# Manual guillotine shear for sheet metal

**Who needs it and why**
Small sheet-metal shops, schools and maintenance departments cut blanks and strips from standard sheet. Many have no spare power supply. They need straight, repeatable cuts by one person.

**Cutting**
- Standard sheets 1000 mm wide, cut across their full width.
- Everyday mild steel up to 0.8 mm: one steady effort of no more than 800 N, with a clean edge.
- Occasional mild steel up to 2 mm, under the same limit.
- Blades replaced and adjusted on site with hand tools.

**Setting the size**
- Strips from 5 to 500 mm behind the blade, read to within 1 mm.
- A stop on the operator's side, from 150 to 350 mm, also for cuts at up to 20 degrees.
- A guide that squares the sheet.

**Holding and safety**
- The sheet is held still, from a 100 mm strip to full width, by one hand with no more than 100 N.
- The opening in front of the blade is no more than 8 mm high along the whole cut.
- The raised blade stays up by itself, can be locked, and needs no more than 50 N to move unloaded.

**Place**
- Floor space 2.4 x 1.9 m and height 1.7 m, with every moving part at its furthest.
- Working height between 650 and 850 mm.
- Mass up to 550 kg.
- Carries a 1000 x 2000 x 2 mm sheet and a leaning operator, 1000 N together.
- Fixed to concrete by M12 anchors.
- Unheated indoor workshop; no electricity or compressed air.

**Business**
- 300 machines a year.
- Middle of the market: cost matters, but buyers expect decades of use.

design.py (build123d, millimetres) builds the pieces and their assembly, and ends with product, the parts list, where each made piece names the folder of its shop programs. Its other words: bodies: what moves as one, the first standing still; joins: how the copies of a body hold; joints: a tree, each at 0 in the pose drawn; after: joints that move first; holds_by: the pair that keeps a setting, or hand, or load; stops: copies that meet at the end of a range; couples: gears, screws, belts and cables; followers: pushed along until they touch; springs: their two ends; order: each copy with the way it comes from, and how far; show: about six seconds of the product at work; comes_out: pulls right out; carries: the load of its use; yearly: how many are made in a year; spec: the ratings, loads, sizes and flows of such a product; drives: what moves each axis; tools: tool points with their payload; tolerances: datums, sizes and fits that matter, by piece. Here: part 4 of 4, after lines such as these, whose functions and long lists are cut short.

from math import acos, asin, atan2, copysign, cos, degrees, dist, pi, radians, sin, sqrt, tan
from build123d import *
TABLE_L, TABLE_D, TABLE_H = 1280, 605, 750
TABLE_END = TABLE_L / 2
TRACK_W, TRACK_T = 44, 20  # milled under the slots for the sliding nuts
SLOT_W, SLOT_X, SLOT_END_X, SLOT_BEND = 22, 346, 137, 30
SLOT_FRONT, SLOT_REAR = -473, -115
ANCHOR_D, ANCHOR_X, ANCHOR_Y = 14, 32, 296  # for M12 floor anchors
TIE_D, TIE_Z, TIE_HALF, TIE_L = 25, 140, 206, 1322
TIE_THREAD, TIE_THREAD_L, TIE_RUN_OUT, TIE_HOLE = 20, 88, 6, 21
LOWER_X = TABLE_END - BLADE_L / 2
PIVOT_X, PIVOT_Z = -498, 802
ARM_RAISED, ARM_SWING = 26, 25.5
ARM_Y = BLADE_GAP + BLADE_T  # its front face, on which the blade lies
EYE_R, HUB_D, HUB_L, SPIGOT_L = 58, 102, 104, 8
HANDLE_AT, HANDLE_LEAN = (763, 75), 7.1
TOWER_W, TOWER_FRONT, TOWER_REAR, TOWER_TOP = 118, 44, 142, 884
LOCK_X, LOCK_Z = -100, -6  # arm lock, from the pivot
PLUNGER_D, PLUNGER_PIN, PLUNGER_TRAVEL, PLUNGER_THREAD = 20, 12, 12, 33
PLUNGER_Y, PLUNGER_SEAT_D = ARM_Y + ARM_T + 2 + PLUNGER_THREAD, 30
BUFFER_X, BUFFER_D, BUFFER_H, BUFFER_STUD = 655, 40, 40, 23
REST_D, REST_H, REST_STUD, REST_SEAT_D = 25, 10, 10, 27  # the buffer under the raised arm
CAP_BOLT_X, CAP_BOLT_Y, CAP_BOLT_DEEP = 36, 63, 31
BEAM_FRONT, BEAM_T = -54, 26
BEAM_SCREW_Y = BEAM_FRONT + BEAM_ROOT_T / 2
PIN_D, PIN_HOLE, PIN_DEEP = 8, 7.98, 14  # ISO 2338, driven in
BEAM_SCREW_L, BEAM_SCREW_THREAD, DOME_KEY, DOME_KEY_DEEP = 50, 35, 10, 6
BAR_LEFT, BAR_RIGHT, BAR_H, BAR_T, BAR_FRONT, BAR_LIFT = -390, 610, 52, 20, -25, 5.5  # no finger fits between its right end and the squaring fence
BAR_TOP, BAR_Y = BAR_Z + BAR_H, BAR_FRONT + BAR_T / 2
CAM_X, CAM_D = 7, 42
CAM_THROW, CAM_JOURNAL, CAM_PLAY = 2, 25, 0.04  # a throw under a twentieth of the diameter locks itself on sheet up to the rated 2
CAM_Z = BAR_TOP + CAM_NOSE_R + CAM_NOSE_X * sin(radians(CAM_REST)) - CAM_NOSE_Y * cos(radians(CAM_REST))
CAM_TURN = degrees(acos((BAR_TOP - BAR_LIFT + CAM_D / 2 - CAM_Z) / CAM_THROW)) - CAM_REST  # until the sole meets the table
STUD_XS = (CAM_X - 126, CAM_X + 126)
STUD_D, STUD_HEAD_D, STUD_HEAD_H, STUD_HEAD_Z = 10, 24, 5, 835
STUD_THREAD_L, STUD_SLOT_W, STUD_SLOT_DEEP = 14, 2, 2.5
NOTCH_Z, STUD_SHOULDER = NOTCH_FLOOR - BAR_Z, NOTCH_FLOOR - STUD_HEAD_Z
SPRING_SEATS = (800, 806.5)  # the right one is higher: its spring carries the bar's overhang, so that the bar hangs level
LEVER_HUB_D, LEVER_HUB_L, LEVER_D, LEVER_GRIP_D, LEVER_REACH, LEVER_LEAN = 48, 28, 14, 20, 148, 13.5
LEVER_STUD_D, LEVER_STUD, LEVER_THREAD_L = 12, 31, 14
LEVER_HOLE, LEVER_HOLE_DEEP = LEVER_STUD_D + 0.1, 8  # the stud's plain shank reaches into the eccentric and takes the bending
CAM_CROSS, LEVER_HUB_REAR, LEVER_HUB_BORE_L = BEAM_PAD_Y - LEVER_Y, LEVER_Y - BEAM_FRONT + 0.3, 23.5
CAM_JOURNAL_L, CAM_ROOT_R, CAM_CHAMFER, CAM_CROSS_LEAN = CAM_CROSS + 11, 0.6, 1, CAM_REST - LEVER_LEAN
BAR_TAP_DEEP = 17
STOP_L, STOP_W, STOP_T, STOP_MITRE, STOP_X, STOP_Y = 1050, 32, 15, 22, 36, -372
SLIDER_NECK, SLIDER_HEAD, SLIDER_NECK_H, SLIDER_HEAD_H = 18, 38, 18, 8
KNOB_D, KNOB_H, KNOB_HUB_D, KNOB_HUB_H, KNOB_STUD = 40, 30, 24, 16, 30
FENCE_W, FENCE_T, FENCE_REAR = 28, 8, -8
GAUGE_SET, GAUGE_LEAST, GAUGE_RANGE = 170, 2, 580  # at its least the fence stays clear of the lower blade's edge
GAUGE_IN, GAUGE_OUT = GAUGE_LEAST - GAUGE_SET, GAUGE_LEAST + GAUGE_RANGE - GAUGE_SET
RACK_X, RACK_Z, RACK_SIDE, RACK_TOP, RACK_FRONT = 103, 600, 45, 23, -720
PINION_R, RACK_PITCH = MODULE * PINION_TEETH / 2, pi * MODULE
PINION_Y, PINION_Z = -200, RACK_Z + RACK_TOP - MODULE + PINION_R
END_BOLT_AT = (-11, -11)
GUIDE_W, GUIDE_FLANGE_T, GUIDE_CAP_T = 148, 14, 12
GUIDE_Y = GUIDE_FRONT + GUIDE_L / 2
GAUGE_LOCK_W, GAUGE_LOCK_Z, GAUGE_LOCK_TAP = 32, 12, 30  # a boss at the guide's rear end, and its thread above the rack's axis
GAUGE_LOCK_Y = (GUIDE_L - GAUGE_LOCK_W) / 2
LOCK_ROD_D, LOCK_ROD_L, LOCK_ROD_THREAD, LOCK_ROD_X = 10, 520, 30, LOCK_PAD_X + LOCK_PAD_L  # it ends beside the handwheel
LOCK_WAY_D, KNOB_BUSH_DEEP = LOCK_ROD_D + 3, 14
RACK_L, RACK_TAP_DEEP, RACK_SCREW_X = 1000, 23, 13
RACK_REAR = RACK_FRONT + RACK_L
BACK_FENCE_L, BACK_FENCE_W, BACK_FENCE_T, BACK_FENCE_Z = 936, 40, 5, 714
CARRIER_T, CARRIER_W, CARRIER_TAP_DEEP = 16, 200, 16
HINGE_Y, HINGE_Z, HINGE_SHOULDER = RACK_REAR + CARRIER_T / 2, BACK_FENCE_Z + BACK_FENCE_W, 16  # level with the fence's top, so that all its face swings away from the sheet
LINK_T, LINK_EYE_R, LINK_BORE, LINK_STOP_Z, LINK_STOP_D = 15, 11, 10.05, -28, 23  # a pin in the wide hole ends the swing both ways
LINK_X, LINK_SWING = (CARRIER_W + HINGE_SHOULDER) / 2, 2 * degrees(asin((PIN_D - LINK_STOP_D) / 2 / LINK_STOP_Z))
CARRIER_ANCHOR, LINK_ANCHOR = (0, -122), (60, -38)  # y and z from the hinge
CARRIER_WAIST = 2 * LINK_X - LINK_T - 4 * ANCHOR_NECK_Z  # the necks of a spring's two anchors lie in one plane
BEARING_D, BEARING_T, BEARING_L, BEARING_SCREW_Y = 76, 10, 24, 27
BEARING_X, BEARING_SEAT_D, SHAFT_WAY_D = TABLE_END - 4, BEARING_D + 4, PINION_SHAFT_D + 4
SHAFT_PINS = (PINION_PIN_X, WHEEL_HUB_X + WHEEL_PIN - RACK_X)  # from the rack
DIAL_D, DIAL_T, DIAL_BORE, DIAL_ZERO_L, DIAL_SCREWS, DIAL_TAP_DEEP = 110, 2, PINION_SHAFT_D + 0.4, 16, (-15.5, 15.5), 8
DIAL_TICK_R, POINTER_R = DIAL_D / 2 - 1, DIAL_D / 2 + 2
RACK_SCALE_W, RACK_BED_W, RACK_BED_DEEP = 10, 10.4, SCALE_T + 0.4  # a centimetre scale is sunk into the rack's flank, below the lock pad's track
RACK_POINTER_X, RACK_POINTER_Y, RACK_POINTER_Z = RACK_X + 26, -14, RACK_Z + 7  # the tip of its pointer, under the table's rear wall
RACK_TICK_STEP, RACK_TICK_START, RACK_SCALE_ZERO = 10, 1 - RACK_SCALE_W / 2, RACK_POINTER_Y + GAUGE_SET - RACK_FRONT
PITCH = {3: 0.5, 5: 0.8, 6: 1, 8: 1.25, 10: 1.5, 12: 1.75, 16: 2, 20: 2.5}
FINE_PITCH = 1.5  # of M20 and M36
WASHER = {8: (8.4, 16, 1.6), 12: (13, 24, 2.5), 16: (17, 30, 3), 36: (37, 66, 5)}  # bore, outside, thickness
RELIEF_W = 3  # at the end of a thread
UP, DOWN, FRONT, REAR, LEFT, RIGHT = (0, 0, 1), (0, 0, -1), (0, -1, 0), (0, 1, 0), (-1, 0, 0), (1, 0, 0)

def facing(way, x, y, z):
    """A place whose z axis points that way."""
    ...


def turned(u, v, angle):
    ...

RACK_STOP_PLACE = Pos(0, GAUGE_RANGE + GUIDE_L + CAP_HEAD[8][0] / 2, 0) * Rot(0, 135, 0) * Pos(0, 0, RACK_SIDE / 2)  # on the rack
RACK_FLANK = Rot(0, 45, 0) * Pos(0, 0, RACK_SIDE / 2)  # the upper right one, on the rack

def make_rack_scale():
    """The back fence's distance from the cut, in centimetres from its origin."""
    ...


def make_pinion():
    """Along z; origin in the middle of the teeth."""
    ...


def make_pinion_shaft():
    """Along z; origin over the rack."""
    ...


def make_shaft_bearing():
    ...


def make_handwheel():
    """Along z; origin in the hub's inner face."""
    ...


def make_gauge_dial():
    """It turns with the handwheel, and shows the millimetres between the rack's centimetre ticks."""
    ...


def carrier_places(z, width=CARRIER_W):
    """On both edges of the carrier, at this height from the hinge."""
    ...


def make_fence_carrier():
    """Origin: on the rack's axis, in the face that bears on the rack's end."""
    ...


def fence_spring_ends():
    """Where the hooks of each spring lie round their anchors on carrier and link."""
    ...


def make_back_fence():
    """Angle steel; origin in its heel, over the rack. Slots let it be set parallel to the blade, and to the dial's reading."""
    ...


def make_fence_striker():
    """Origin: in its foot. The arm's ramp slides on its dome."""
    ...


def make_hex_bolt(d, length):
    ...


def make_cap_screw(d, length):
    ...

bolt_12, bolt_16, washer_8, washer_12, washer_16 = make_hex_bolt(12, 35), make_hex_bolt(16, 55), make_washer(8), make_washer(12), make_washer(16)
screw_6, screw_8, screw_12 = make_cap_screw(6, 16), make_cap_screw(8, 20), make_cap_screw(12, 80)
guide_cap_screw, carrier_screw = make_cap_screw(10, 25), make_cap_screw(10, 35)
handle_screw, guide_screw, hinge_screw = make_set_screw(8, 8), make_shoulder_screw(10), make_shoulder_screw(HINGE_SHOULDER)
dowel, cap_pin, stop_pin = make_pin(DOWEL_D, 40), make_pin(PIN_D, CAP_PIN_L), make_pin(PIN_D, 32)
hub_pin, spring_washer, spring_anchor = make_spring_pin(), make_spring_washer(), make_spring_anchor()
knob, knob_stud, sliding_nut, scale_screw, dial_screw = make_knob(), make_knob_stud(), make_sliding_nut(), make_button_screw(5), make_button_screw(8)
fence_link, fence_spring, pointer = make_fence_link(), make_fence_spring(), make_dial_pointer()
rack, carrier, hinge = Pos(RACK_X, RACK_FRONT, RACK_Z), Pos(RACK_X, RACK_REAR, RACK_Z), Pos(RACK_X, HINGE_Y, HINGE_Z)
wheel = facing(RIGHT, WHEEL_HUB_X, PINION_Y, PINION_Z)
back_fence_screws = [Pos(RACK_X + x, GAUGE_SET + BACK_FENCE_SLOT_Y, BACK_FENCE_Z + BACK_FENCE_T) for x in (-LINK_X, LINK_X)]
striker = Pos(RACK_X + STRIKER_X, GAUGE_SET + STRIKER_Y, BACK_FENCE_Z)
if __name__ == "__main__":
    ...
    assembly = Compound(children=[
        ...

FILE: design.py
        rack * RACK_FLANK * Pos((RACK_SIDE - RACK_BED_W) / 2, RACK_SCALE_ZERO, -RACK_BED_DEEP) * make_rack_scale(),  # Rack scale-1
        rack * RACK_STOP_PLACE * screw_8,  # Rack stop screw-1
        facing(FRONT, RACK_X + END_BOLT_AT[0], RACK_FRONT, RACK_Z + END_BOLT_AT[1]) * make_hex_bolt(10, 20),  # Rack end bolt-1
        carrier * make_fence_carrier(),  # Fence carrier-1
        *[facing(REAR, RACK_X + x, RACK_REAR + CARRIER_T, RACK_Z) * carrier_screw for x in (-RACK_SCREW_X, RACK_SCREW_X)],  # Carrier screw
        *[carrier * place * hinge_screw for place in carrier_places(0)],  # Hinge screw
        *[carrier * place * Pos(0, 0, -PIN_DEEP) * stop_pin for place in carrier_places(LINK_STOP_Z)],  # Link stop pin
        *[carrier * place * spring_anchor for place in carrier_places(CARRIER_ANCHOR[1], CARRIER_WAIST)],  # Spring anchor
        *[hinge * facing(way, way[0] * (LINK_T / 2 - LINK_X), *LINK_ANCHOR) * spring_anchor for way in (RIGHT, LEFT)],  # Spring anchor
        *[hinge * Pos(x, 0, 0) * fence_link for x in (-LINK_X, LINK_X)],  # Fence link
        *[Plane(origin=low, x_dir=(high - low).cross(Vector(RIGHT)), z_dir=high - low).location * fence_spring for low, high in fence_spring_ends()],  # Fence spring
        Pos(RACK_X, GAUGE_SET, BACK_FENCE_Z) * make_back_fence(),  # Back fence-1
        *[place * washer_8 for place in back_fence_screws],  # Back fence washer
        *[place * Pos(0, 0, WASHER[8][2]) * screw_8 for place in back_fence_screws],  # Back fence screw
        striker * Pos(0, 0, BACK_FENCE_T) * make_fence_striker(),  # Fence striker-1
        striker * facing(DOWN, 0, 0, 0) * make_cap_screw(8, 30),  # Striker screw-1
        facing(RIGHT, RACK_X, PINION_Y, PINION_Z) * Rot(0, 0, -90) * make_pinion(),  # Pinion-1
        facing(RIGHT, RACK_X, PINION_Y, PINION_Z) * make_pinion_shaft(),  # Pinion shaft-1
        *[Pos(RACK_X + x, PINION_Y, PINION_Z + 20) * hub_pin for x in SHAFT_PINS],  # Shaft pin
        facing(RIGHT, BEARING_X, PINION_Y, PINION_Z) * make_shaft_bearing(),  # Shaft bearing-1
        *[facing(RIGHT, BEARING_X + BEARING_T, PINION_Y + y, PINION_Z) * screw_8 for y in (-BEARING_SCREW_Y, BEARING_SCREW_Y)],  # Bearing screw
        wheel * make_handwheel(),  # Handwheel-1
        wheel * Pos(0, 0, -DIAL_T) * make_gauge_dial(),  # Gauge dial-1
        *[wheel * facing(DOWN, x, 0, -DIAL_T) * dial_screw for x in DIAL_SCREWS],  # Dial screw
        wheel * Pos(0, POINTER_R, 0) * pointer,  # Dial pointer-1
        facing(DOWN, RACK_POINTER_X, RACK_POINTER_Y, RACK_POINTER_Z) * pointer,  # Dial pointer-2
    ])


def made(folder, material, finish, *threads):
    return {"folder": folder, "material": material, "finish": finish, **({"threads": list(threads)} if threads else {})}


def thread(male, d, start, end, pitch=None):
    return {"male": male, "d": d, "pitch": pitch or PITCH[d], "from": start, "to": end}


def copies(name, last, first=1):
    return [f"{name}-{k}" for k in range(first, last + 1)]


def put(names, way=None, travel=None):
    return {"put": [names] if isinstance(names, str) else names, **({"from": way, "travel": travel} if way else {})}


def slant(angle):
    """The way that rises by this angle from +x."""
    return cos(radians(angle)), 0, sin(radians(angle))


BLUE_GREY, GREY, DARK_GREY, WHITE, ORANGE = "#566485 paint", "#6b707c paint", "#30343f paint", "#dfe4ec paint", "#f0a020 paint"
YELLOW, BLACK, BRIGHT = "#e6d84a paint", "blackened steel", "bright steel"
CUT_FORCE, CLAMP_FORCE = 5100, 1500  # newtons, on mild steel of 2 mm
CLAMP_SPRINGS = ["Return spring-1", "Balance spring-1"]
KNOB = "lobed knob 40, M10x30 stud"
GAUGE_KNOB = "lobed knob 40, M10 threaded bush"
BUFFER, REST_BUFFER = "rubber stop buffer 40 x 40, M8x23 stud", "rubber stop buffer 25 x 10, M6x10 stud"
FRONT_BEARING = {"bought": "needle thrust bearing AXK 6590 with two AS 6590 races, 65 x 90 x 5", "material": "bearing steel 100Cr6", "finish": "ground steel"}
REAR_BEARING = {**FRONT_BEARING, "bought": "needle thrust bearing AXK 75100 with two AS 75100 races, 75 x 100 x 6"}
PLUNGER = "index plunger M20x1.5, pin 12, travel 12, with rest position"
# Slid parallel, the stop goes until a sliding nut meets the bend of its slot
BEND_MET = SLOT_BEND + SLIDER_NECK / 2 - sqrt((SLOT_BEND + SLOT_W / 2) ** 2 - (SLOT_BEND + SLIDER_NECK / 2) ** 2)
STOP_TRAVEL = [SLOT_FRONT + BEND_MET - STOP_Y, SLOT_REAR - BEND_MET - STOP_Y]
STOP_SIDES = [("left", 1, -SLOT_X), ("right", 2, SLOT_X)]
STOP_KNOB_ENGAGED, GAUGE_LOCK_ENGAGED = KNOB_STUD - STOP_T - TRACK_T + SLIDER_NECK_H, GUIDE_W / 2 - LOCK_ROD_X
GAUGE_LOCK_AT = [RACK_X + LOCK_ROD_X, GUIDE_Y + GAUGE_LOCK_Y, RACK_Z + GAUGE_LOCK_Z]

product = {
    "name": "Hand-lever guillotine sheet metal shear",
    "yearly": 300,
    "pieces": {
        "Table": {**made("table", "cast iron", BRIGHT), "inside": BLUE_GREY},  # only the top and the seats are bright: the rim is painted too
        "Leg": made("leg", "cast iron", BLUE_GREY),
        "Tie rod": made("tie_rod", "mild steel S235", BLUE_GREY,
                        *[thread(True, TIE_THREAD, (0, 0, side * (TIE_L / 2 - TIE_THREAD_L + TIE_RUN_OUT)), (0, 0, side * TIE_L / 2)) for side in (-1, 1)]),
        "Lower blade": made("lower_blade", "tool steel D2", "ground steel"),
        "Pivot housing": made("pivot_housing", "cast iron", GREY),
        "Pivot shaft": made("pivot_shaft", "alloy steel 42CrMo4", BRIGHT),
        "Pivot bush": made("pivot_bush", "bronze CuSn12", "bronze"),
        "Blade arm": made("arm", "ductile iron GJS-600", WHITE),
        "Upper blade": made("upper_blade", "tool steel D2", "ground steel"),
        "Backing strip": made("backing_strip", "mild steel S235", BLACK),
        "Handle": made("handle", "alloy steel 42CrMo4", "chrome"),
        "Counterweight": made("counterweight", "cast iron", ORANGE),
        "Hold-down beam": made("beam", "ductile iron GJS-600", WHITE,
                               thread(False, 16, (PIVOT_X, BEAM_SCREW_Y, TOWER_TOP - TABLE_H), (PIVOT_X, BEAM_SCREW_Y, TOWER_TOP - TABLE_H - CAP_BOLT_DEEP))),
        "Cap plate": made("cap_plate", "mild steel S235", GREY),
        "Beam screw": made("beam_screw", "steel C45", BLACK, thread(True, 16, (0, 0, BEAM_SCREW_THREAD - BEAM_SCREW_L), (0, 0, -BEAM_SCREW_L))),
        "Clamp bar": made("clamp_bar", "mild steel S235", "#b4b8c6 paint",
                          *[thread(False, 8, (x, BAR_T / 2, NOTCH_Z), (x, BAR_T / 2, NOTCH_Z - BAR_TAP_DEEP)) for x in STUD_XS]),
        "Clamp sole": made("clamp_sole", "rubber NBR", "black rubber"),
        "Spring stud": made("spring_stud", "steel C45", BLACK, thread(True, 8, (0, 0, STUD_SHOULDER - RELIEF_W), (0, 0, STUD_SHOULDER - STUD_THREAD_L))),
        "Return spring": made("return_spring", "spring steel", BLACK),
        "Balance spring": made("balance_spring", "spring steel", BLACK),  # a second return spring, fitted shorter
        "Cam pad": made("cam_pad", "tool steel O1", "ground steel"),
        "Eccentric": made("eccentric", "steel C45", BLACK,
                          thread(False, LEVER_STUD_D, *[(*turned(deep - CAM_JOURNAL / 2, 0, CAM_CROSS_LEAN), CAM_CROSS)
                                                        for deep in (LEVER_HOLE_DEEP, CAM_JOURNAL)])),
        "Lever hub": made("lever_hub", "steel C45", BLACK),
        "Clamp lever": made("clamp_lever", "steel C45", BLACK, thread(True, LEVER_STUD_D, (0, 0, LEVER_THREAD_L - LEVER_STUD), (0, 0, -LEVER_STUD))),
        "Stop bar": made("stop_bar", "mild steel S235", BLACK),
        "Sliding nut": made("sliding_nut", "steel C45", BLACK),
        "Squaring fence": made("squaring_fence", "mild steel S235", BLACK),
        "Scale": made("scale", "aluminium 5052-H32", YELLOW),
        "Gauge guide": made("gauge_guide", "cast iron", DARK_GREY,
                            thread(False, LOCK_ROD_D, *[(GUIDE_W / 2 - deep, GAUGE_LOCK_Y, GAUGE_LOCK_Z) for deep in (0, GAUGE_LOCK_TAP)])),
        "Guide cap": made("guide_cap", "cast iron", DARK_GREY),
        "Lock rod": made("lock_rod", "mild steel S235", BLACK,
                         *[thread(True, LOCK_ROD_D, (0, 0, z), (0, 0, z + LOCK_ROD_THREAD)) for z in (0, LOCK_ROD_L - LOCK_ROD_THREAD)]),
        "Lock pad": made("lock_pad", "brass C360", "brass"),
        "Rack bar": made("rack_bar", "steel C45", BRIGHT),
        "Rack scale": made("rack_scale", "aluminium 5052-H32", "aluminium"),
        "Pinion": made("pinion", "steel C45", BLACK),
        "Pinion shaft": made("pinion_shaft", "steel C45", BRIGHT),
        "Shaft bearing": made("shaft_bearing", "cast iron", BLUE_GREY),
        "Handwheel": made("handwheel", "cast iron", "#8d97a5 paint"),
        "Gauge dial": made("gauge_dial", "aluminium 5052-H32", YELLOW),
        "Dial pointer": made("dial_pointer", "mild steel S235", BLACK),
        "Fence carrier": made("fence_carrier", "mild steel S235", BLUE_GREY),
        "Fence link": made("fence_link", "mild steel S235", BLACK),
        "Fence spring": made("fence_spring", "spring steel", BLACK),
        "Back fence": made("back_fence", "mild steel S235", BLACK),
        "Fence striker": made("fence_striker", "acetal (POM)", "black plastic"),
        "Tie rod nut": {"bought": "ISO4032 M20", "finish": BLACK},
        "Leg washer": {"bought": "ISO7089 M12"},
        "Leg bolt": {"bought": "ISO4017 M12x35"},
        "Lower blade screw": {"bought": "ISO10642 M12x35", "finish": BLACK},
        "Jack screw": {"bought": "ISO4026 M12x12", "finish": BLACK},
        "Housing dowel": {"bought": "ISO2338 10x40"},
        "Housing washer": {"bought": "ISO7089 M16", "finish": BLACK},
        "Housing bolt": {"bought": "ISO4017 M16x55", "finish": BLACK},
        "Pivot key": {"bought": "parallel key DIN6885 A 14 x 9 x 56, steel C45", "material": "steel C45", "finish": BRIGHT, "grams": 52.4},
        "Front thrust bearing": {**FRONT_BEARING, "grams": 74},
        "Front thrust race": {**FRONT_BEARING, "grams": 24},
        "Rear thrust bearing": {**REAR_BEARING, "grams": 88},
        "Rear thrust race": {**REAR_BEARING, "grams": 27},
        "Pivot disc spring": {"bought": "disc spring DIN 2093 A 80, pressed from 6.7 to 5.6 high", "material": "spring steel 51CrV4", "finish": BLACK, "grams": 145.5},
        "Pivot washer": {"bought": "ISO7089 M36"},
        "Pivot nut": {"bought": "ISO4035 M36x1.5"},
        "Upper blade screw": {"bought": "ISO10642 M12x35", "finish": BLACK},
        "Strip screw": {"bought": "ISO4762 M6x16", "finish": BLACK},
        "Handle screw": {"bought": "ISO4026 M8x8", "finish": BLACK},
        "Weight screw": {"bought": "ISO10642 M12x100", "finish": BLACK},
        "Cap dowel": {"bought": "ISO2338 8x24"},
        "Cap washer": {"bought": "ISO7089 M16", "finish": BLACK},
        "Cap lock washer": {"bought": "spring lock washer M16, DIN 127 B, 16.2 x 27.4 x 3.5", "material": "spring steel", "finish": BLACK, "grams": 10},
        "Cap bolt": {"bought": "ISO4017 M16x55", "finish": BLACK},
        "Guide screw": {"bought": "shoulder screw 10 x 10, M8, ISO 7379, 12.9", "material": "alloy steel 12.9", "finish": BLACK, "grams": 20.4,
                        "threads": [thread(True, 8, (0, 0, -2.8), (0, 0, -13))]},
        "Guide key": {"bought": "parallel key DIN6885 A 8 x 7 x 40, steel C45", "material": "steel C45", "finish": BRIGHT, "grams": 16.8},
        "Cam bush": {"bought": "wrapped composite bush 25 x 28 x 25", "material": "mild steel strip with sintered bronze and PTFE lining",
                     "finish": "tin-plated steel", "grams": 23.4},
        "Cam pad screw": {"bought": "ISO10642 M5x16"},
        "Lever rest pin": {"bought": "ISO2338 8x32"},
        "Fence screw": {"bought": "ISO10642 M5x16"},
        "Scale screw": {"bought": "ISO7380 M3x5"},
        "Guide bolt": {"bought": "ISO4762 M12x80", "finish": BLACK},
        "Guide cap screw": {"bought": "ISO4762 M10x25", "finish": BLACK},
        "Rack end bolt": {"bought": "ISO4017 M10x20"},
        "Rack stop screw": {"bought": "ISO4762 M8x20", "finish": BLACK},
        "Carrier screw": {"bought": "ISO4762 M10x35", "finish": BLACK},
        "Hinge screw": {"bought": "shoulder screw 10 x 16, M8, ISO 7379, 12.9", "material": "alloy steel 12.9", "finish": BLACK, "grams": 24.1,
                        "threads": [thread(True, 8, (0, 0, -2.8), (0, 0, -13))]},
        "Link stop pin": {"bought": "ISO2338 8x32"},
        "Spring anchor": {"bought": "grooved pin with neck DIN 1469 C, 8 x 30", "material": "zinc steel", "finish": "zinc steel", "grams": 11.3},
        "Back fence washer": {"bought": "ISO7089 M8"},
        "Back fence screw": {"bought": "ISO4762 M8x20", "finish": BLACK},
        "Striker screw": {"bought": "ISO4762 M8x30", "finish": BLACK},
        "Shaft pin": {"bought": "slotted spring pin ISO 8752 6 x 40, heavy duty, 26.04 kN", "material": "spring steel", "finish": BLACK, "grams": 5.3},
        "Bearing screw": {"bought": "ISO4762 M8x20", "finish": BLACK},
        "Dial screw": {"bought": "ISO7380 M3x8"},
        "Gauge knob nut": {"bought": "ISO4035 M10"},
        "Grease nipple": {"bought": "grease nipple M8x1, DIN 71412 A, straight", "material": "zinc steel", "finish": "zinc steel", "grams": 4.4,
                          "threads": [thread(True, 8, (0, 0, -5.5), (0, 0, 0), 1)]},
        "Lock plunger body": {"bought": PLUNGER, "material": "zinc steel", "finish": "zinc steel", "grams": 66,
                              "threads": [thread(True, PLUNGER_D, (0, 0, -1), (0, 0, -PLUNGER_THREAD), FINE_PITCH)]},
        "Lock plunger pin": {"bought": PLUNGER, "material": "steel pin, blackened, with a pa6 knob", "finish": "black", "grams": 66},
        "Knob": {"bought": KNOB, "material": "bakelite", "finish": "black plastic", "grams": 24},
        "Knob stud": {"bought": KNOB, "material": "zinc steel", "finish": "zinc steel", "grams": 35, "threads": [thread(True, 10, (0, 0, 0), (0, 0, -KNOB_STUD))]},
        "Gauge knob": {"bought": GAUGE_KNOB, "material": "bakelite", "finish": "black plastic", "grams": 24},
        "Gauge knob bush": {"bought": GAUGE_KNOB, "material": "zinc steel", "finish": "zinc steel", "grams": 6,
                            "threads": [thread(False, LOCK_ROD_D, (0, 0, 0), (0, 0, KNOB_BUSH_DEEP + 1))]},
        "Buffer": {"bought": BUFFER, "material": "rubber NBR", "finish": "black rubber", "grams": 46},
        "Buffer stud": {"bought": BUFFER, "material": "zinc steel", "finish": "zinc steel", "grams": 25,
                        "threads": [thread(True, 8, (0, 0, 0), (0, 0, -BUFFER_STUD))]},
        "Rest buffer": {"bought": REST_BUFFER, "material": "rubber NBR", "finish": "black rubber", "grams": 5},
        "Rest buffer stud": {"bought": REST_BUFFER, "material": "zinc steel", "finish": "zinc steel", "grams": 10,
                             "threads": [thread(True, 6, (0, 0, 0), (0, 0, -REST_STUD))]},
    },

    "bodies": {
        "frame": ["Table-1"],
        "arm": ["Blade arm-1", *copies("Pivot bush", 2), "Grease nipple-1", "Upper blade-1", *copies("Upper blade screw", 6), "Backing strip-1",
                *copies("Strip screw", 5), "Handle-1", *copies("Handle screw", 2), "Counterweight-1", *copies("Weight screw", 2),
                "Front thrust race-1", "Rear thrust race-1"],
        "lock pin": ["Lock plunger pin-1"],
        "clamp lever": ["Eccentric-1", "Lever hub-1", "Clamp lever-1"],
        "clamp bar": ["Clamp bar-1", "Clamp sole-1", "Cam pad-1", *copies("Cam pad screw", 2), *copies("Spring stud", 2)],
        "back gauge": ["Rack bar-1", "Rack scale-1", "Rack end bolt-1", "Rack stop screw-1", "Fence carrier-1", *copies("Carrier screw", 2),
                       *copies("Hinge screw", 2), *copies("Link stop pin", 2), *copies("Spring anchor", 2)],
        "back fence": ["Back fence-1", *copies("Fence link", 2), *copies("Spring anchor", 4, 3), *copies("Back fence washer", 2), *copies("Back fence screw", 2),
                       "Fence striker-1", "Striker screw-1"],
        "handwheel": ["Pinion shaft-1", "Pinion-1", "Handwheel-1", *copies("Shaft pin", 2), "Gauge dial-1", *copies("Dial screw", 2)],
        "gauge knob": ["Lock rod-1", "Gauge knob nut-1", "Gauge knob-1", "Gauge knob bush-1"],
        "table stop": ["Stop bar-1"],
        **{f"{side} knob": [f"Knob-{k}", f"Knob stud-{k}"] for side, k, _ in STOP_SIDES},
        **{f"{side} nut": [f"Sliding nut-{k}"] for side, k, _ in STOP_SIDES},
    },
    "joins": [
        # The screws on the arm and the clamp bar, the hinge screws, the spring studs and the clamp lever also get thread locker
        *[[dowel, seat, "press"] for dowel in copies("Housing dowel", 2) for seat in ("Table-1", "Pivot housing-1")],
        *[[bush, "Blade arm-1", "press"] for bush in copies("Pivot bush", 2)],
        *[[pin, "Pivot housing-1", "press"] for pin in copies("Cap dowel", 2)],
        *[[piece, "Hold-down beam-1", "press"] for piece in ("Lever rest pin-1", "Cam bush-1", *copies("Cap dowel", 4, 3))],
        ["Clamp sole-1", "Clamp bar-1", "glue"],
        ["Rack scale-1", "Rack bar-1", "glue"],
        *[[pin, "Fence carrier-1", "press"] for pin in copies("Link stop pin", 2) + copies("Spring anchor", 2)],
        *[[f"Spring anchor-{k + 2}", f"Fence link-{k}", "press"] for k in (1, 2)],
        *[[pointer, "Table-1", "press"] for pointer in copies("Dial pointer", 2)],
        *[[pin, "Pinion shaft-1", "press"] for pin in copies("Shaft pin", 2)],
        ["Shaft pin-1", "Pinion-1", "press"],
        ["Shaft pin-2", "Handwheel-1", "press"],
    ],
    "joints": [
        # The range ends where the arm touches the buffer, which gives about half a degree more
        {"name": "arm", "type": "hinge", "on": "frame", "moves": "arm", "at": [PIVOT_X, ARM_Y + HUB_L / 2, PIVOT_Z], "axis": REAR,
         "range": [0, ARM_SWING], "after": {"arm lock": PLUNGER_TRAVEL}, "holds_by": "hand"},  # the counterweight keeps it up
        {"name": "arm lock", "type": "slide", "on": "frame", "moves": "lock pin", "at": [PIVOT_X + LOCK_X, PLUNGER_Y, PIVOT_Z + LOCK_Z], "axis": REAR,
         "range": [0, PLUNGER_TRAVEL]},
        # The range ends with the sole's ends on the bare table; the grip comes from turning on, which bends the bar flat
        {"name": "clamp lever", "type": "hinge", "on": "frame", "moves": "clamp lever", "at": [CAM_X, BEAM_FRONT + BEAM_T / 2, CAM_Z], "axis": REAR,
         "range": [0, CAM_TURN], "holds_by": ["Eccentric-1", "Cam pad-1"]},
        {"name": "clamp bar", "type": "slide", "on": "frame", "moves": "clamp bar", "at": [CAM_X, BAR_Y, BAR_TOP], "axis": UP, "range": [-BAR_LIFT, 0]},
        {"name": "handwheel", "type": "hinge", "on": "frame", "moves": "handwheel", "at": [RACK_X, PINION_Y, PINION_Z], "axis": RIGHT,
         "range": [degrees(GAUGE_IN / PINION_R), degrees(GAUGE_OUT / PINION_R)], "after": {"gauge lock": 180}},
        {"name": "back gauge", "type": "slide", "on": "frame", "moves": "back gauge", "at": [RACK_X, GUIDE_Y, RACK_Z], "axis": REAR,
         "range": [GAUGE_IN, GAUGE_OUT], "holds_by": ["Lock pad-1", "Rack bar-1"]},
        {"name": "back fence", "type": "hinge", "on": "back gauge", "moves": "back fence", "at": [RACK_X, HINGE_Y, HINGE_Z], "axis": RIGHT, "range": [0, LINK_SWING]},
        {"name": "gauge lock", "type": "screw", "on": "frame", "moves": "gauge knob", "at": GAUGE_LOCK_AT, "axis": RIGHT,
         "pitch": PITCH[10], "range": [0, 360 * GAUGE_LOCK_ENGAGED / PITCH[10]], "comes_out": True},
        # With a nut run round the bend of its slot, the stop also swings to a mitre of up to 28 degrees
        {"name": "table stop", "type": "slide", "on": "frame", "moves": "table stop", "at": [0, STOP_Y, TABLE_H], "axis": REAR,
         "range": STOP_TRAVEL, "after": {"left knob": 180, "right knob": 180}, "holds_by": ["Stop bar-1", "Table-1"]},
        *[{"name": f"{side} nut", "type": "slide", "on": "table stop", "moves": f"{side} nut", "at": [x, STOP_Y, TABLE_H - TRACK_T], "axis": DOWN,
           "range": [0, STOP_KNOB_ENGAGED], "comes_out": True} for side, _, x in STOP_SIDES],
        *[{"name": f"{side} knob", "type": "screw", "on": f"{side} nut", "moves": f"{side} knob", "at": [x, STOP_Y, TABLE_H - TRACK_T], "axis": UP,
           "pitch": PITCH[10], "range": [0, 360 * STOP_KNOB_ENGAGED / PITCH[10]], "comes_out": True} for side, _, x in STOP_SIDES],
    ],
    "stops": [
        {"joint": "arm", "at": 0, "between": ["Blade arm-1", "Rest buffer-1"]},
        {"joint": "arm", "at": ARM_SWING, "between": ["Blade arm-1", "Buffer-1"]},
        {"joint": "clamp lever", "at": 0, "between": ["Clamp lever-1", "Lever rest pin-1"]},
        {"joint": "clamp bar", "at": -BAR_LIFT, "between": ["Clamp sole-1", "Table-1"]},
        {"joint": "back gauge", "at": GAUGE_IN, "between": ["Rack stop screw-1", "Guide cap-1"]},
        {"joint": "back gauge", "at": GAUGE_OUT, "between": ["Rack end bolt-1", "Guide cap-1"]},
        *[{"joint": "back fence", "at": angle, "between": ["Fence link-1", "Link stop pin-1"]} for angle in (0, LINK_SWING)],
        {"joint": "table stop", "at": STOP_TRAVEL[0], "between": ["Sliding nut-2", "Table-1"]},
        {"joint": "table stop", "at": STOP_TRAVEL[1], "between": ["Sliding nut-1", "Table-1"]},
    ],
    "couples": [{"follows": "back gauge", "drive": "handwheel", "ratio": radians(PINION_R), "between": ["Rack bar-1", "Pinion-1"]}],
    "followers": [
        {"joint": "clamp bar", "between": ["Cam pad-1", "Eccentric-1"], "toward": 1},
        {"joint": "back fence", "between": ["Fence striker-1", "Blade arm-1"], "toward": -1},
        # An undone knob stays on the stop bar, and its nut sinks
        *[{"joint": f"{side} nut", "between": [f"Knob-{k}", "Stop bar-1"], "toward": 1} for side, k, _ in STOP_SIDES],
    ],
    "springs": [
        *[{"copy": name, "from": ["frame", [x, BAR_Y, seat]], "to": ["clamp bar", [x, BAR_Y, STUD_HEAD_Z]]}
          for name, x, seat in zip(CLAMP_SPRINGS, STUD_XS, SPRING_SEATS)],
        *[{"copy": name, "from": ["back gauge", list(low)], "to": ["back fence", list(high)]}
          for name, (low, high) in zip(copies("Fence spring", 2), fence_spring_ends())],
    ],
    "drives": [],  # every motion is worked by hand
    "tools": [{"on": "Table-1", "at": [LOWER_X, -TABLE_D / 2, TABLE_H], "payload_kg": 32}],  # a steel sheet of 1000 x 2000 x 2
    "order": [
        put("Leg-1"),
        *[{"group": f"rod {k}", "steps": [put(f"Tie rod-{k}"), put(f"Tie rod nut-{k}", LEFT, 80), put(f"Tie rod nut-{k + 2}", RIGHT, 80)]} for k in (1, 2)],
        put("@rod 1", RIGHT, 120),
        put("@rod 2", RIGHT, 120),
        put("Leg-2", RIGHT, 130),
        put(copies("Tie rod nut", 6, 5), LEFT, 40),
        put(copies("Tie rod nut", 8, 7), RIGHT, 40),
        put("Table-1", UP, 200),
        put(copies("Leg washer", 8), DOWN, 50),
        put(copies("Leg bolt", 8), DOWN, 50),
        put(copies("Jack screw", 12), REAR, 30),
        put("Lower blade-1", UP, 80),
        put(copies("Lower blade screw", 6), REAR, 60),
        put(["Buffer-1", "Buffer stud-1"], UP, 60),

        put("Pivot housing-1", UP, 60),
        put(copies("Housing washer", 4), UP, 40),
        put(copies("Housing bolt", 4), UP, 70),
        put(copies("Cap dowel", 2), UP, 30),
        put(["Rest buffer-1", "Rest buffer stud-1"], UP, 30),
        {"group": "arm", "steps": [
            put("Blade arm-1"),
            put("Pivot bush-1", FRONT, 40),
            put("Pivot bush-2", REAR, 40),
            put("Grease nipple-1", slant(ARM_RAISED), 20),
            put(["Rear thrust bearing-1", "Rear thrust race-1"], REAR, 20),
            put("Backing strip-1", FRONT, 20),
            put(copies("Strip screw", 5), FRONT, 30)]},
        {"group": "shaft", "steps": [put("Pivot shaft-1"), put(["Front thrust bearing-1", "Front thrust race-1"], REAR, 250), put("Pivot key-1", UP, 30)]},
        {"put": ["@arm"], "path": [[0, -10, 0], [0, 0, 1.5], [0, -180, 0]]},
        put("@shaft", FRONT, 270),
        put("Pivot disc spring-1", REAR, 60),
        put("Pivot washer-1", REAR, 60),
        put("Pivot nut-1", REAR, 60),
        put("Pivot nut-2", REAR, 40),
        put(["Lock plunger body-1", "Lock plunger pin-1"], REAR, 60),
        put("Upper blade-1", FRONT, 20),
        put(copies("Upper blade screw", 6), FRONT, 50),
        # The housing is tapped round until the blades are in line, bolted tight, and only then drilled and reamed with the table
        put(copies("Housing dowel", 2), UP, 70),
        # The gap is then set from the rear, with the jack screws
        put("Handle-1", slant(ARM_RAISED - HANDLE_LEAN), 420),
        put(copies("Handle screw", 2), FRONT, 20),
        put("Counterweight-1", slant(180 + ARM_RAISED), 150),
        put(copies("Weight screw", 2), REAR, 110),

        {"group": "clamp bar", "steps": [put("Clamp bar-1"), put("Clamp sole-1", DOWN, 20), put("Cam pad-1", UP, 20), put(copies("Cam pad screw", 2), UP, 30)]},
        {"group": "hold-down", "steps": [
            put("Hold-down beam-1"),
            put("Lever rest pin-1", FRONT, 30),
            put(copies("Cap dowel", 4, 3), UP, 30),
            put("Cam bush-1", REAR, 40),
            put("Eccentric-1", REAR, 70),
            put("Lever hub-1", FRONT, 40),
            put("Clamp lever-1", slant(180 - LEVER_LEAN), 60),
            put(copies("Guide key", 2), REAR, 20),
            put("@clamp bar", DOWN, 70),
            put(copies("Guide screw", 2), REAR, 40),
            put(CLAMP_SPRINGS, UP, 50),
            put(copies("Spring stud", 2), UP, 70)]},
        put("@hold-down", FRONT, 80),
        put("Cap plate-1", UP, 40),
        put("Beam screw-1", UP, 60),
        put(copies("Cap washer", 2), UP, 20),
        put(copies("Cap lock washer", 2), UP, 20),
        put(copies("Cap bolt", 2), UP, 70),

        {"group": "guide", "steps": [put("Gauge guide-1"), put("Pinion-1", UP, 80), put("Pinion shaft-1", RIGHT, 140), put("Shaft pin-1", UP, 60)]},
        {"put": ["@guide"], "path": [[0, 0, -1], [-160, 0, 0], [0, 0, -150]]},
        # The end bearing lines the shaft up before the guide's bolts are tightened
        put("Shaft bearing-1", RIGHT, 90),
        put(copies("Bearing screw", 2), RIGHT, 40),
        put(copies("Guide bolt", 4), DOWN, 110),
        put("Dial pointer-1", RIGHT, 30),
        put("Dial pointer-2", DOWN, 30),
        {"group": "handwheel", "steps": [put("Handwheel-1"), put("Gauge dial-1", LEFT, 20), put(copies("Dial screw", 2), LEFT, 20)]},
        put("@handwheel", RIGHT, 60),
        put("Shaft pin-2", UP, 110),
        {"group": "rack", "steps": [put("Rack bar-1"), put("Rack scale-1", slant(45), 10)]},
        # The rack is meshed so that the dial agrees with its scale
        put("@rack", DOWN, 80),
        put("Guide cap-1", DOWN, 60),
        put(copies("Guide cap screw", 4), DOWN, 40),
        put("Lock pad-1", RIGHT, 70),
        put("Lock rod-1", RIGHT, 500),
        put("Gauge knob nut-1", RIGHT, 30),
        put(["Gauge knob-1", "Gauge knob bush-1"], RIGHT, 30),
        put("Rack end bolt-1", FRONT, 30),
        put("Rack stop screw-1", slant(-45), 30),
        {"group": "carrier", "steps": [
            put("Fence carrier-1"),
            *[put([f"Link stop pin-{k}", f"Spring anchor-{k}"], way, 30) for k, way in ((1, LEFT), (2, RIGHT))]]},
        put("@carrier", REAR, 30),
        put(copies("Carrier screw", 2), REAR, 50),
        *[step for k, outside, inside in ((1, LEFT, RIGHT), (2, RIGHT, LEFT)) for step in (
            {"group": f"link {k}", "steps": [put(f"Fence link-{k}"), put(f"Spring anchor-{k + 2}", inside, 30)]},
            put(f"@link {k}", outside, 40),
            put(f"Hinge screw-{k}", outside, 40),
            put(f"Fence spring-{k}", REAR, 40))],
        {"group": "back fence", "steps": [put("Back fence-1"), put("Fence striker-1", UP, 50), put("Striker screw-1", DOWN, 40)]},
        put("@back fence", UP, 60),
        put(copies("Back fence washer", 2), UP, 50),
        put(copies("Back fence screw", 2), UP, 70),

        put("Squaring fence-1", UP, 30),
        put(copies("Fence screw", 4), UP, 30),
        put("Scale-1", UP, 20),
        put(copies("Scale screw", 3), UP, 20),
        put("Stop bar-1", UP, 30),
        put(copies("Sliding nut", 2), DOWN, 70),
        put(["Knob-1", "Knob stud-1"], UP, 50),
        put(["Knob-2", "Knob stud-2"], UP, 50),
    ],
    "show": [
        {"move": {"gauge lock": 180, "left knob": 180, "right knob": 180, "arm lock": PLUNGER_TRAVEL}, "seconds": 0.4},
        {"move": {"handwheel": 540, "table stop": 180}, "seconds": 0.9},
        {"move": {"handwheel": -315}, "seconds": 1.1},
        {"move": {"gauge lock": 0, "left knob": 0, "right knob": 0}, "seconds": 0.3},
        {"move": {"clamp lever": CAM_TURN}, "seconds": 0.8},
        {"move": {"arm": ARM_SWING}, "seconds": 1.4},
        {"move": {"arm": 0}, "seconds": 1.2},
        {"move": {"clamp lever": 0}, "seconds": 0.7},
    ],
    "tolerances": {"together": [["Table", "Pivot housing"]]},  # the dowel holes are drilled and reamed through both once the blades are in line
    "carries": [{"on": ["Table-1"], "newtons": 1000}],  # the sheet, and the operator leaning on it
    "spec": {
        "size": [2015, 1085, 1470],
        "grams": 486000,
        "mates": [[leg, f"holes {2 * ANCHOR_Y}"] for leg in copies("Leg", 2)],  # floor anchors
        "work": [
            {"drive": "arm", "by": "arm", "out": "arm", "travel": 25, "newtons": CUT_FORCE * (TABLE_END - FENCE_W - PIVOT_X)},
            {"drive": "clamp lever", "by": "hand", "out": "clamp bar", "travel": BAR_LIFT, "newtons": CLAMP_FORCE},
            {"drive": "handwheel", "by": "hand", "out": "back gauge", "travel": GAUGE_RANGE, "newtons": 120},
        ],
        "loads": [
            {"joint": "arm", "newtons": 800},
            {"joint": "clamp lever", "newtons": 80},
            {"on": "Lower blade-1", "newtons": CUT_FORCE, "way": DOWN, "at": [LOWER_X, -2, TABLE_H]},
            {"on": "Hold-down beam-1", "newtons": CLAMP_FORCE, "way": UP, "at": [CAM_X, BEAM_FRONT + BEAM_T / 2, CAM_Z + CAM_JOURNAL / 2]},
        ],
    },
}
